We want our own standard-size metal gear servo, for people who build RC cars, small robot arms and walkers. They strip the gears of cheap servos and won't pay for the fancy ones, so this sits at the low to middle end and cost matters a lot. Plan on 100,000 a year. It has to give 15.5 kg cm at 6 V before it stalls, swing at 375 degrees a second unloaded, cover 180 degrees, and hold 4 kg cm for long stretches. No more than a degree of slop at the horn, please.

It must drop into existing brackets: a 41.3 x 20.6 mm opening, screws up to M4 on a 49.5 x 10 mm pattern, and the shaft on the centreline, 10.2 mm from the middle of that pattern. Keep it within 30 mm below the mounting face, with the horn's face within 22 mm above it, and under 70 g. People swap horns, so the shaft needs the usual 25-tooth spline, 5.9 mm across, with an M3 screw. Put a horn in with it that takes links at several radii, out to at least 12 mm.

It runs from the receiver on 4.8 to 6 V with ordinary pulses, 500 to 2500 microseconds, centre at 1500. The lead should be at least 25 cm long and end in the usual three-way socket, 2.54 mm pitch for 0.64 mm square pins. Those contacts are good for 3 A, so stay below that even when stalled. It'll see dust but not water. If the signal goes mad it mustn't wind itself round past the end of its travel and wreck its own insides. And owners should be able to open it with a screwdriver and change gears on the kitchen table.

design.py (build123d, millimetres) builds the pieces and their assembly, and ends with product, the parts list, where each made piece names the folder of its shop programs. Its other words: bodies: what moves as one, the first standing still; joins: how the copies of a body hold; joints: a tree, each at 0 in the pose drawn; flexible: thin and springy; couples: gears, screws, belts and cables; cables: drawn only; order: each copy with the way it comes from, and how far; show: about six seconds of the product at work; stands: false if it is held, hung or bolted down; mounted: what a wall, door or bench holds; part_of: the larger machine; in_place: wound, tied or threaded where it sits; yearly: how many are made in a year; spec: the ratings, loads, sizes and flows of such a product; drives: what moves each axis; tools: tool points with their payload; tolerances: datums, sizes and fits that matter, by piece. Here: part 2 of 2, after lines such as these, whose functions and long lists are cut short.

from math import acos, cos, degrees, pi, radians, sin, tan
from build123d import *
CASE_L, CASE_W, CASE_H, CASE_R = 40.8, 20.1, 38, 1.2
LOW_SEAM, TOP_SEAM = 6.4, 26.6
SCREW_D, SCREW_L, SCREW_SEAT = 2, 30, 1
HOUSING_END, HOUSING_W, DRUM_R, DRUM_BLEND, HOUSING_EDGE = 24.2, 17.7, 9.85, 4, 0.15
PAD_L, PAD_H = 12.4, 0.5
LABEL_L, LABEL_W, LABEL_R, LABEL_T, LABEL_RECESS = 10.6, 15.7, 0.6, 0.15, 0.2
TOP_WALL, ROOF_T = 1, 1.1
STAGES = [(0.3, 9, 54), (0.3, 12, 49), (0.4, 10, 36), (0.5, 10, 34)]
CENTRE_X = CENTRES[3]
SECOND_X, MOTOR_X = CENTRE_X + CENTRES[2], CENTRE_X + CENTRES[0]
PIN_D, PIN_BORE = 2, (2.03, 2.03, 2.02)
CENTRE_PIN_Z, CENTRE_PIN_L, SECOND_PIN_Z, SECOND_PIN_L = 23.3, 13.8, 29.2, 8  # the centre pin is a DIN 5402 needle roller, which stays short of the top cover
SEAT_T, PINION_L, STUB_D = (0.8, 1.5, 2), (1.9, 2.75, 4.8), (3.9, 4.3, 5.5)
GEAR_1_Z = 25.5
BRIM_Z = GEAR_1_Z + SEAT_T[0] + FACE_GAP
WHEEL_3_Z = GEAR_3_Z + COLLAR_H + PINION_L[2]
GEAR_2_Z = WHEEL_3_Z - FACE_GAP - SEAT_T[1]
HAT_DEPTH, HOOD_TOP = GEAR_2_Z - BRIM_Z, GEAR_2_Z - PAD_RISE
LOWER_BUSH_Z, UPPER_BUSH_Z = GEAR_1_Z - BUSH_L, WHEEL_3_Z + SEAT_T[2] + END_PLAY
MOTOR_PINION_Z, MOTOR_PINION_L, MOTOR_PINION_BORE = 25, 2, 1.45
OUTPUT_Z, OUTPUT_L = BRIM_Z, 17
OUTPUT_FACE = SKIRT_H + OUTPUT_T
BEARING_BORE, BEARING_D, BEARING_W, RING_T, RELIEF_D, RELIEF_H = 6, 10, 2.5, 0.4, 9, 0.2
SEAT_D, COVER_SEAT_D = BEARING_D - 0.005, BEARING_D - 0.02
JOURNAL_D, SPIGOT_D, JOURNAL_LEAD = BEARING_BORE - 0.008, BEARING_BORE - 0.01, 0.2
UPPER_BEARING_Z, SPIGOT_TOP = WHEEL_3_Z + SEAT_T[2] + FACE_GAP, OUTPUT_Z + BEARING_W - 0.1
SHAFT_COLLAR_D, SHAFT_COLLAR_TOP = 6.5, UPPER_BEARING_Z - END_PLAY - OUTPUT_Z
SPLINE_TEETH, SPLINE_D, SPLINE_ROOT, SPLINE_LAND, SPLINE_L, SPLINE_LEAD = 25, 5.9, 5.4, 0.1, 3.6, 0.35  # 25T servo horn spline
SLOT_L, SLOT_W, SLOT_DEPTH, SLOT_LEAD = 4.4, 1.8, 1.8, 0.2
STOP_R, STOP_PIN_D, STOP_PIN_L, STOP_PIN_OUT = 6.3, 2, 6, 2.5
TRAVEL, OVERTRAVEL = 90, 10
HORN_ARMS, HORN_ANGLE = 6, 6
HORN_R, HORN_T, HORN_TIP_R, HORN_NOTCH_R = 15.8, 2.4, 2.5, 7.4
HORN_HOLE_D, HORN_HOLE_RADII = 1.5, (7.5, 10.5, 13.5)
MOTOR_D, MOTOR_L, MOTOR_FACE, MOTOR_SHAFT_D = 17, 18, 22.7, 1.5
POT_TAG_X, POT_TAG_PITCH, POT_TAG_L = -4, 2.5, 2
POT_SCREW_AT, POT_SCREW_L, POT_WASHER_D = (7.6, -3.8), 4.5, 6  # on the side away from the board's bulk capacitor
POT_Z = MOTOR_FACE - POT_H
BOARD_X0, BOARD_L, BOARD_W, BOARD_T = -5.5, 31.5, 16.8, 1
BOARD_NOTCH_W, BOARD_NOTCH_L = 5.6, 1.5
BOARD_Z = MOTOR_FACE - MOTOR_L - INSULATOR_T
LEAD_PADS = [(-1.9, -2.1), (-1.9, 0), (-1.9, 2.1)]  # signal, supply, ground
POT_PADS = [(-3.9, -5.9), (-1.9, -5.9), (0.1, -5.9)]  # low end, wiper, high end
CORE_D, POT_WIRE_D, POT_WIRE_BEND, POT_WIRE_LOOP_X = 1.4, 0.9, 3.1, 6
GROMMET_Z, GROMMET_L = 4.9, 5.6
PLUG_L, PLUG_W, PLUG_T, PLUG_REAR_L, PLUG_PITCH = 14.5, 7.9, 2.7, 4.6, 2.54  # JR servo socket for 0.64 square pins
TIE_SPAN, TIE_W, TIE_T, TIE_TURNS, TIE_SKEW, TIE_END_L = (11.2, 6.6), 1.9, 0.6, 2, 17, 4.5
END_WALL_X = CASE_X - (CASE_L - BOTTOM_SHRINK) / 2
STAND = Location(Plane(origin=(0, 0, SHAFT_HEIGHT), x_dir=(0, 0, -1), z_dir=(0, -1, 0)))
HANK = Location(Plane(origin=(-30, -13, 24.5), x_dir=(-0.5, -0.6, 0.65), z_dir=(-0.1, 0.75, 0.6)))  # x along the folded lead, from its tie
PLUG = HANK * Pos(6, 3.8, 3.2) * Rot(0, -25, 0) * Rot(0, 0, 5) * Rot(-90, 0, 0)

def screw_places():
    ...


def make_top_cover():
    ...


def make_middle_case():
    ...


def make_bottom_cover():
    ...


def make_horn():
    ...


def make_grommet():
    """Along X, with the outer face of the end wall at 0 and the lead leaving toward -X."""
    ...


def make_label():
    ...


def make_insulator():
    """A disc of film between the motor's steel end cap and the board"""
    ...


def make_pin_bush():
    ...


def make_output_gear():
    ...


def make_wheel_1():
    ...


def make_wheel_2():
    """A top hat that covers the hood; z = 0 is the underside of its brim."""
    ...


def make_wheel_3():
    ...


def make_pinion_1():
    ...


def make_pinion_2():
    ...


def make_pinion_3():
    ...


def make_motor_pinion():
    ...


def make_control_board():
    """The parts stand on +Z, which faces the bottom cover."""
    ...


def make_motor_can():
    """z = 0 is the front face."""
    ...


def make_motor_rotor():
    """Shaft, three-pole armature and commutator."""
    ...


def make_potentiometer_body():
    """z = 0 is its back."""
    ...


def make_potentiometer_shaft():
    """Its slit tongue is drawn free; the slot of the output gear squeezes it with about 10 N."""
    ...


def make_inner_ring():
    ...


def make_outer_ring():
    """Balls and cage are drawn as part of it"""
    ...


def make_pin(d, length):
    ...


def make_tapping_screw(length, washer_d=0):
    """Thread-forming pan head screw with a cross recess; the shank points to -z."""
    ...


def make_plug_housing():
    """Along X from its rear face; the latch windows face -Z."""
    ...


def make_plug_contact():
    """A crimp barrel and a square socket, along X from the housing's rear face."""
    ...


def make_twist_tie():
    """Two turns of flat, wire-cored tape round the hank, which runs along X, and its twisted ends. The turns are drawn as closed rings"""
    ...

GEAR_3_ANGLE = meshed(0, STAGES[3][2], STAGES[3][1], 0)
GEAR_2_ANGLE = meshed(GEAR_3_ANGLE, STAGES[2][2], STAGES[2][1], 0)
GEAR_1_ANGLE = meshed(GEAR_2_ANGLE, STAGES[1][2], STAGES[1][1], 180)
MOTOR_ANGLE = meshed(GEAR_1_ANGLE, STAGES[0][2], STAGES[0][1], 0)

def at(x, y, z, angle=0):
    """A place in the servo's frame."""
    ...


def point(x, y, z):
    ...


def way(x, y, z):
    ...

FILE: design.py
# The red core's way through the hank: x, y, z in HANK, and the roll of the flat lead about it
HANK_ROWS = [
    (-23.8, -2, -3.8, 135), (-19.5, -2.7, -4.1, 120), (-12, -2, -3.3, 85), (-5, -0.6, -0.9, 40), (0, -0.1, -0.4, 25), (5, -0.5, -1.9, 30), (13, 1.3, -6.1, 70),
    (19, 2.3, -8.8, 90), (22.5, 2.2, -9.3, 90), (25.8, 1.8, -7.9, 90), (27.1, 1.3, -4.6, 90), (25.8, 0.7, -1.4, 90), (22.5, 0, 0.4, 90), (11, -1.9, 0.5, 75),
    (4.5, -1.8, 0.1, 45), (0, -1.6, 0.1, 30), (-5, -1.9, 0.6, 30), (-13, -3.5, 2.8, 35), (-20.5, -4.7, 4.4, 35), (-23.7, -3.7, 3.7, 35), (-25, -1.1, 1.8, 35),
    (-23.7, 1.2, -0.1, 35), (-20.5, 2.1, -1.1, 35), (-12, 1.6, -0.9, 20), (-5, 1.5, -0.6, 15), (0, 1.6, -0.5, 15), (8, 2, -1, -15), (16, 3.7, 0.4, -10),
    (22.5, 5.4, 2.4, 5), (27.3, 4, 3.2, 5), (29.8, 0.3, 3.5, 10), (29.2, -4, 3.5, 15), (25.8, -7.1, 3.3, 15), (20.5, -7.9, 3, 15), (12.5, -6, 1.9, 20),
    (5, -3.6, 0.6, 25), (0, -3.2, 0.2, 30), (-5, -3.5, 0.9, 30), (-13, -4.9, 3.6, 35), (-20.5, -5.9, 5.3, 35), (-24.7, -4.5, 4.3, 35), (-26.5, -1.1, 1.8, 35),
    (-24.7, 2.1, -0.7, 35), (-20.5, 3.4, -1.8, 35), (-12, 3, -0.9, 20), (-5, 2.9, -0.2, 15), (0, 3.2, 0.4, 15)]


def cable(d, finish, points, ways):
    """A cable through points of the servo's frame, with its direction at each."""
    return {"d": d, "finish": finish, "through": [["case", point(*p), way(*Vector(t).normalized())] for p, t in zip(points, ways)]}


def lead_core(k, finish):
    """Core 0 (signal), 1 (supply) or 2 (ground), from its pad through the grommet and the hank to its contact."""
    side, (pad_x, pad_y) = 1 - k, LEAD_PADS[k]
    on_board = BOARD_Z + CORE_D / 2
    points = [(pad_x, pad_y, on_board), (BOARD_X0 + BOARD_NOTCH_L, (pad_y - side * CORE_D) / 2, on_board), *[(x, -side * CORE_D, GROMMET_Z) for x in (END_WALL_X + 2.5, END_WALL_X - 2, END_WALL_X - GROMMET_L)]]
    spine = [Vector(row[:3]) for row in HANK_ROWS]
    for i, row in enumerate(HANK_ROWS):
        along = (spine[min(i + 1, len(spine) - 1)] - spine[max(i - 1, 0)]).normalized()
        across = Vector(0, sin(radians(row[3])), cos(radians(row[3])))
        across = (across - along * across.dot(along)).normalized()
        points.append((HANK * Pos(spine[i] + across * side * CORE_D)).position)
    points += [(PLUG * Pos(x, -side * PLUG_PITCH)).position for x in (0, 3.5)]
    points = [Vector(p) for p in points]
    ways = [(b - a).normalized() * (c - b).length + (c - b).normalized() * (b - a).length for a, b, c in zip(points, points[1:], points[2:])]
    return cable(CORE_D, finish, points, [(-1, 0, 0), *ways, points[-1] - points[-2]])


def pot_wire(k, finish):
    """Folded once, so that the board can be soldered, and later lifted, outside the case."""
    (x, y), r, tag_y, tag_z = POT_PADS[k], POT_WIRE_BEND, (1 - k) * POT_TAG_PITCH, POT_Z - POT_TAG_L
    low, high, fold_y = BOARD_Z + r, tag_z - r, 0.6 * tag_y
    points = [(x, y, BOARD_Z), (x + 0.7 * r, y + 0.7 * r, low), (POT_WIRE_LOOP_X, fold_y, low), (POT_WIRE_LOOP_X + (high - low) / 2, fold_y, (low + high) / 2),
              (POT_WIRE_LOOP_X, fold_y, high), (POT_TAG_X + r, tag_y, high), (POT_TAG_X, tag_y, tag_z)]
    return cable(POT_WIRE_D, finish, points, [(0, 0, 1), (1, 1, 0), (1, 0, 0), (0, 0, 1), (-1, 0, 0), (-1, 0, 0), (0, 0, 1)])


if __name__ == "__main__":
    case_screw, contact = make_tapping_screw(SCREW_L), make_plug_contact()
    inner_ring, outer_ring, pin_bush = make_inner_ring(), make_outer_ring(), make_pin_bush()
    FLIP = Rot(180, 0, 0)
    assembly = Compound(children=[
        at(0, 0, 0) * make_middle_case(),  # Middle case-1
        at(0, 0, 0) * make_top_cover(),  # Top cover-1
        at(0, 0, 0) * make_bottom_cover(),  # Bottom cover-1
        *[at(x, y, SCREW_SEAT) * FLIP * case_screw for x, y in screw_places()],  # Case screw
        at(HOUSING_END - PAD_L / 2, 0, CASE_H + PAD_H - LABEL_RECESS) * make_label(),  # Label-1
        at(0, 0, OUTPUT_Z) * make_output_gear(),  # Output gear-1
        at(-STOP_R, 0, OUTPUT_Z + OUTPUT_FACE + STOP_PIN_OUT - STOP_PIN_L) * make_pin(STOP_PIN_D, STOP_PIN_L),  # Stop pin-1
        at(0, 0, OUTPUT_Z + OUTPUT_L, HORN_ANGLE) * make_horn(),  # Horn-1
        at(0, 0, OUTPUT_Z) * inner_ring,  # Lower bearing inner ring-1
        at(0, 0, OUTPUT_Z) * outer_ring,  # Lower bearing outer ring-1
        at(0, 0, UPPER_BEARING_Z) * inner_ring,  # Upper bearing inner ring-1
        at(0, 0, UPPER_BEARING_Z) * outer_ring,  # Upper bearing outer ring-1
        *[at(CENTRE_X, 0, z) * pin_bush for z in (LOWER_BUSH_Z, UPPER_BUSH_Z)],  # Pin bush
        at(CENTRE_X, 0, CENTRE_PIN_Z) * make_pin(PIN_D, CENTRE_PIN_L),  # Centre pin-1
        at(SECOND_X, 0, SECOND_PIN_Z) * make_pin(PIN_D, SECOND_PIN_L),  # Second pin-1
        at(CENTRE_X, 0, GEAR_1_Z, GEAR_1_ANGLE) * make_wheel_1(),  # First wheel-1
        at(CENTRE_X, 0, GEAR_1_Z, GEAR_1_ANGLE) * make_pinion_1(),  # First pinion-1
        at(SECOND_X, 0, BRIM_Z, GEAR_2_ANGLE) * make_wheel_2(),  # Second wheel-1
        at(SECOND_X, 0, GEAR_2_Z, GEAR_2_ANGLE) * make_pinion_2(),  # Second pinion-1
        at(CENTRE_X, 0, WHEEL_3_Z, GEAR_3_ANGLE) * make_wheel_3(),  # Third wheel-1
        at(CENTRE_X, 0, WHEEL_3_Z + SEAT_T[2], GEAR_3_ANGLE) * FLIP * make_pinion_3(),  # Third pinion-1
        at(MOTOR_X, 0, MOTOR_FACE) * make_motor_can(),  # Motor can-1
        at(MOTOR_X, 0, MOTOR_FACE) * make_motor_rotor(),  # Motor rotor-1
        at(MOTOR_X, 0, MOTOR_PINION_Z, MOTOR_ANGLE) * make_motor_pinion(),  # Motor pinion-1
        at(MOTOR_X, 0, BOARD_Z) * make_insulator(),  # Motor insulator-1
        at(0, 0, POT_Z) * make_potentiometer_body(),  # Potentiometer body-1
        at(0, 0, POT_Z) * make_potentiometer_shaft(),  # Potentiometer shaft-1
        at(*POT_SCREW_AT, POT_Z) * FLIP * make_tapping_screw(POT_SCREW_L, POT_WASHER_D),  # Potentiometer screw-1
        at(0, 0, BOARD_Z) * FLIP * make_control_board(),  # Control board-1
        at(END_WALL_X, 0, GROMMET_Z) * make_grommet(),  # Grommet-1
        STAND * PLUG * make_plug_housing(),  # Plug housing-1
        *[STAND * PLUG * Pos(0, k * PLUG_PITCH) * contact for k in (-1, 0, 1)],  # Plug contact
        STAND * HANK * Rot(0, 0, TIE_SKEW) * make_twist_tie(),  # Twist tie-1
    ])

NYLON = {"material": "PA6-GF30", "finish": "black plastic"}
BRASS = {"material": "brass C360", "finish": "brass"}
STEEL = {"material": "case-hardening steel 16MnCr5", "finish": "steel"}
MOTOR = "brushed DC motor 17 x 18, 6 V, 20000 rpm, stall 6.8 mN m, knurled 1.5 shaft"
POT = "servo potentiometer 11 mm, 5k linear, 220 degrees, 5 mm pilot bush, 3 mm shaft with a slit tongue"
BEARING = f"ball bearing MR106 {BEARING_BORE} x {BEARING_D} x {BEARING_W}, open, greased"
SOCKET = "JR servo socket plug, 3 crimp contacts at 2.54, 3 A"
STALL_TORQUE = 1.52
SEAT_ZONE = 0.12  # position of the moulded seats: within it no mesh binds or falls to an overlap of 1
SHAFT, BACK = way(0, 0, 1), way(0, 0, -1)

product = {
    "name": "Standard-size metal gear servo",
    "yearly": 100000,
    "pieces": {
        "Middle case": {"folder": "middle_case", **NYLON},
        "Top cover": {"folder": "top_cover", **NYLON},
        "Bottom cover": {"folder": "bottom_cover", **NYLON},
        "Horn": {"folder": "horn", **NYLON},
        "Grommet": {"folder": "grommet", "material": "TPE", "finish": "black rubber"},
        "Label": {"folder": "label", "material": "PET", "finish": "#c8cacc plastic"},
        "Motor insulator": {"folder": "motor_insulator", "material": "PET", "finish": "white plastic"},
        "Pin bush": {"folder": "pin_bush", **BRASS},
        "Output gear": {"folder": "output_gear", **BRASS},
        "First wheel": {"folder": "first_wheel", **BRASS},
        "Second wheel": {"folder": "second_wheel", **BRASS},
        "Third wheel": {"folder": "third_wheel", **BRASS},
        "First pinion": {"folder": "first_pinion", **BRASS},
        "Second pinion": {"folder": "second_pinion", **STEEL},
        "Third pinion": {"folder": "third_pinion", **STEEL},
        "Motor pinion": {"folder": "motor_pinion", **BRASS},
        "Control board": {"folder": "control_board", "material": "FR4", "finish": "green plastic"},
        "Case screw": {"bought": f"TAPPING {SCREW_D}x{SCREW_L}", "finish": "blackened steel"},
        "Potentiometer screw": {"bought": f"washer head tapping screw {SCREW_D} x {POT_SCREW_L}, cross recess", "material": "steel", "finish": "zinc steel", "grams": 0.25,
                                "threads": [{"male": True, "d": SCREW_D, "pitch": -0.6, "from": [0, 0, 0], "to": [0, 0, -POT_SCREW_L]}]},
        **{name: {"bought": f"hardened dowel pin {d} m6 x {length}, steel, ISO 8734", "material": "hardened steel, 60 HRC", "finish": "ground steel", "grams": grams}
           for name, d, length, grams in (("Stop pin", STOP_PIN_D, STOP_PIN_L, 0.15), ("Second pin", PIN_D, SECOND_PIN_L, 0.2))},
        "Centre pin": {"bought": f"hardened pin {PIN_D} x {CENTRE_PIN_L}, steel, needle roller DIN 5402-3 B, G2 0/-2", "material": "hardened steel, 60 HRC", "finish": "ground steel", "grams": 0.35},
        **{f"{place} bearing {ring} ring": {"bought": BEARING, "material": "bearing steel", "finish": "steel", "grams": grams}
           for place in ("Lower", "Upper") for ring, grams in (("inner", 0.16), ("outer", 0.44))},
        "Motor can": {"bought": MOTOR, "material": "steel", "finish": "zinc steel", "grams": 12.5},
        "Motor rotor": {"bought": MOTOR, "material": "steel", "finish": "steel", "grams": 4.5},
        "Potentiometer body": {"bought": POT, "material": "plastic", "finish": "black plastic", "grams": 1.2},
        "Potentiometer shaft": {"bought": POT, "material": "brass", "finish": "brass", "grams": 0.6},
        "Plug housing": {"bought": SOCKET, "material": "PBT", "finish": "black plastic", "grams": 0.25},
        "Plug contact": {"bought": SOCKET, "material": "phosphor bronze", "finish": "gold", "grams": 0.06},
        "Twist tie": {"bought": "twist tie, plastic-coated wire, 2 x 80", "material": "coated wire", "finish": "black plastic", "grams": 0.2, "flexible": True},
    },
    "bodies": {
        "case": ["Middle case-1"],
        "output": ["Output gear-1", "Stop pin-1", "Horn-1", "Lower bearing outer ring-1", "Upper bearing inner ring-1", "Potentiometer shaft-1"],
        "gear 3": ["Third wheel-1", "Third pinion-1"],
        "gear 2": ["Second wheel-1", "Second pinion-1"],
        "gear 1": ["First wheel-1", "First pinion-1"],
        "rotor": ["Motor rotor-1", "Motor pinion-1"],
    },
    # The bushes, the second pin and the bearing ring in nylon are light fits that only locate: blind holes and shoulders keep them in
    # In use an M3 x 6 screw from the accessory bag secures the horn; as packed it is only pushed on
    "joins": [
        ["First pinion-1", "First wheel-1", "press"],
        ["Second pinion-1", "Second wheel-1", "press"],
        ["Third pinion-1", "Third wheel-1", "press"],
        ["Motor pinion-1", "Motor rotor-1", "press"],
        ["Stop pin-1", "Output gear-1", "press"],
        ["Horn-1", "Output gear-1", "press"],
        ["Lower bearing outer ring-1", "Output gear-1", "press"],
        ["Upper bearing outer ring-1", "Top cover-1", "press"],
        ["Pin bush-1", "Middle case-1", "press"],
        ["Pin bush-2", "Top cover-1", "press"],
        ["Second pin-1", "Middle case-1", "press"],
        ["Motor can-1", "Middle case-1", "glue"],
        ["Control board-1", "Motor can-1", "solder"],
        ["Label-1", "Top cover-1", "glue"],
    ],
    # Pulses give the range; the stop pin meets its shoulders OVERTRAVEL further on. Teeth and pins run in lithium grease with PTFE, which isn't drawn
    "joints": [
        {"name": "output", "type": "hinge", "on": "case", "moves": "output", "at": point(0, 0, UPPER_BEARING_Z), "axis": SHAFT, "range": [-TRAVEL, TRAVEL]},
        {"name": "gear 3", "type": "hinge", "on": "case", "moves": "gear 3", "at": point(CENTRE_X, 0, WHEEL_3_Z), "axis": SHAFT},
        {"name": "gear 2", "type": "hinge", "on": "case", "moves": "gear 2", "at": point(SECOND_X, 0, GEAR_2_Z + SEAT_T[1]), "axis": SHAFT},
        {"name": "gear 1", "type": "hinge", "on": "case", "moves": "gear 1", "at": point(CENTRE_X, 0, GEAR_1_Z + SEAT_T[0]), "axis": SHAFT},
        {"name": "rotor", "type": "hinge", "on": "case", "moves": "rotor", "at": point(MOTOR_X, 0, MOTOR_FACE), "axis": SHAFT},
    ],
    "couples": [
        {"follows": "gear 3", "drive": "output", "ratio": -STAGES[3][2] / STAGES[3][1], "between": ["Third pinion-1", "Output gear-1"]},
        {"follows": "gear 2", "drive": "gear 3", "ratio": -STAGES[2][2] / STAGES[2][1], "between": ["Second pinion-1", "Third wheel-1"]},
        {"follows": "gear 1", "drive": "gear 2", "ratio": -STAGES[1][2] / STAGES[1][1], "between": ["First pinion-1", "Second wheel-1"]},
        {"follows": "rotor", "drive": "gear 1", "ratio": -STAGES[0][2] / STAGES[0][1], "between": ["Motor pinion-1", "First wheel-1"]},
    ],
    # The motor's 6.8 mN m and 20000 rpm give 1.55 N m and 400 degrees a second through 300 : 1 at 76 %. Gear drag may take 6 % of the speed.
    "drives": [{"joint": "output", "by": ["Motor can-1", "Motor rotor-1"], "rated": 0.5, "peak": STALL_TORQUE, "speed": 375, "brake": False}],
    "tools": [{"on": "Horn-1", "at": point(HORN_HOLE_RADII[-1] * cos(radians(HORN_ANGLE)), HORN_HOLE_RADII[-1] * sin(radians(HORN_ANGLE)), OUTPUT_Z + OUTPUT_L + HORN_T / 2), "payload_kg": 3.7}],

    # One rail: 4.8 to 6 V from the receiver, 2.8 A, on the red core, back on the brown one (26 AWG, 3 A contacts).
    # Potentiometer: its wiper and both ends, which resistors tie to the servo chip's 2.5 V reference and to ground, on three wires from the board.
    # Command: pulses of 500 to 2500 microseconds on the orange core. No brake, fan or stop button: without pulses the bridge is off, and a stall that lasts a second is cut to a quarter of the drive.
    # The flat lead is drawn as its three cores
    "cables": [
        lead_core(0, "#f08a1c plastic"), lead_core(1, "#d0141e plastic"), lead_core(2, "#3a1c18 plastic"),
        pot_wire(0, "brown plastic"), pot_wire(1, "blue plastic"), pot_wire(2, "red plastic"),
    ],
    # The lead comes with its plug crimped on; it is threaded through the grommet and soldered before the board goes in.
    "order": [
        {"put": ["Middle case-1"]},
        {"put": ["Pin bush-1"], "from": SHAFT, "travel": 9},
        {"put": ["Potentiometer body-1", "Potentiometer shaft-1"], "from": BACK, "travel": 32},
        {"put": ["Potentiometer screw-1"], "from": BACK, "travel": 22},
        {"group": "gear 1", "steps": [{"put": ["First wheel-1"]}, {"put": ["First pinion-1"], "from": SHAFT, "travel": 4}]},
        {"put": ["@gear 1"], "path": [way(0, 0, TOP_SEAM + 0.15 - GEAR_1_Z), way(0, 22, 0)]},
        {"put": ["Centre pin-1", "Second pin-1"], "from": SHAFT, "travel": 15},
        {"group": "motor", "steps": [{"put": ["Motor can-1", "Motor rotor-1"]}, {"put": ["Motor pinion-1"], "from": SHAFT, "travel": 5}]},
        {"put": ["@motor"], "from": BACK, "travel": 26},
        {"put": ["Motor insulator-1"], "from": BACK, "travel": 6},
        {"put": ["Control board-1"], "from": BACK, "travel": 6},
        {"group": "gear 2", "steps": [{"put": ["Second wheel-1"]}, {"put": ["Second pinion-1"], "from": SHAFT, "travel": 4}]},
        {"put": ["@gear 2"], "from": SHAFT, "travel": 12},
        {"group": "output gear", "steps": [
            {"put": ["Output gear-1"]},
            {"put": ["Stop pin-1"], "from": SHAFT, "travel": 16},
            {"put": ["Lower bearing inner ring-1", "Lower bearing outer ring-1"], "from": BACK, "travel": 5}]},
        {"put": ["@output gear"], "from": SHAFT, "travel": 12},
        {"group": "gear 3", "steps": [{"put": ["Third wheel-1"]}, {"put": ["Third pinion-1"], "from": BACK, "travel": 4}]},
        {"put": ["@gear 3"], "from": SHAFT, "travel": 16},
        {"group": "top cover", "steps": [
            {"put": ["Top cover-1"]},
            {"put": ["Pin bush-2"], "from": BACK, "travel": 13},
            {"put": ["Upper bearing inner ring-1", "Upper bearing outer ring-1"], "from": BACK, "travel": 13}]},
        {"put": ["@top cover"], "from": SHAFT, "travel": 20},
        {"put": ["Grommet-1"], "from": BACK, "travel": 6},
        {"put": ["Bottom cover-1"], "from": BACK, "travel": 8},
        {"put": [f"Case screw-{k}" for k in (1, 2, 3, 4)], "from": BACK, "travel": 33},
        {"put": ["Label-1"], "from": SHAFT, "travel": 8},
        {"put": ["Horn-1"], "from": SHAFT, "travel": 6},
        {"put": ["Plug housing-1", "Plug contact-1", "Plug contact-2", "Plug contact-3"], "from": SHAFT, "travel": 20},
        {"put": ["Twist tie-1"], "in_place": "tied"},
    ],
    "show": [
        {"move": {"output": TRAVEL}, "seconds": 1.2}, {"move": {"output": -TRAVEL}, "seconds": 2},
        {"move": {"output": TRAVEL / 2}, "seconds": 1.6}, {"move": {"output": 0}, "seconds": 1.2},
    ],
    "stands": False,
    "mounted": ["Top cover-1"],
    "part_of": "radio-controlled model or small robot",
    "spec": {"grams": 56, "volts": 6, "watts": 9, "mates": [["Output gear-1", "M3"]], "loads": [{"joint": "output", "newton_metres": STALL_TORQUE}]},
    # Every mesh has the centre pin as one axis, so the seat of its bush is the datum and each centre distance is one tolerance.
    # The moulds hold these places as closely as they can, and each wheel runs true on its pinion's stub.
    "tolerances": {
        "Middle case": {
            "datums": [[CENTRE_X, CASE_W / 2 - TOP_WALL / 2, TOP_SEAM], [CENTRE_X, 0, LOWER_BUSH_Z + 1], [-SPIGOT_D / 2, 0, OUTPUT_Z + 1]],
            "features": [{"at": place, "position": SEAT_ZONE} for place in ([-SPIGOT_D / 2, 0, OUTPUT_Z + 1], [SECOND_X, 0, GEAR_2_Z - 1], [MOTOR_X, 0, MOTOR_FACE + 1], [0, 0, MOTOR_FACE + 1])]},
        "Top cover": {
            "datums": [[CENTRE_X, CASE_W / 2 - TOP_WALL / 2, TOP_SEAM], [CENTRE_X, 0, UPPER_BUSH_Z + 1], [COVER_SEAT_D / 2, 0, UPPER_BEARING_Z + 1]],
            "features": [{"at": [x, 0, UPPER_BEARING_Z + 1], "position": SEAT_ZONE} for x in (COVER_SEAT_D / 2, SECOND_X)]},
        "Output gear": {"features": [
            {"at": [SEAT_D / 2, 0, BEARING_W / 2], "size": "JS6"}, {"at": [JOURNAL_D / 2, 0, SHAFT_COLLAR_TOP + BEARING_W / 2], "size": "js6"},
            {"at": [0, 0, OUTPUT_L - SPLINE_L / 2], "d": SPLINE_D, "size": "js8"},
            {"at": [0, SLOT_W / 2, BEARING_W + SLOT_DEPTH], "place": 0.01}, {"at": [0, -SLOT_W / 2, BEARING_W + SLOT_DEPTH], "place": 0.01}]},
        **{f"{gear} {piece}": {"features": [{"at": [0, 0, z + SEAT_T[k] / 2], "d": STUB_D[k], "position": 0.03}]}
           for k, gear in enumerate(("First", "Second", "Third")) for piece, z in (("wheel", HAT_DEPTH * (k == 1)), ("pinion", 0))},
    },
}
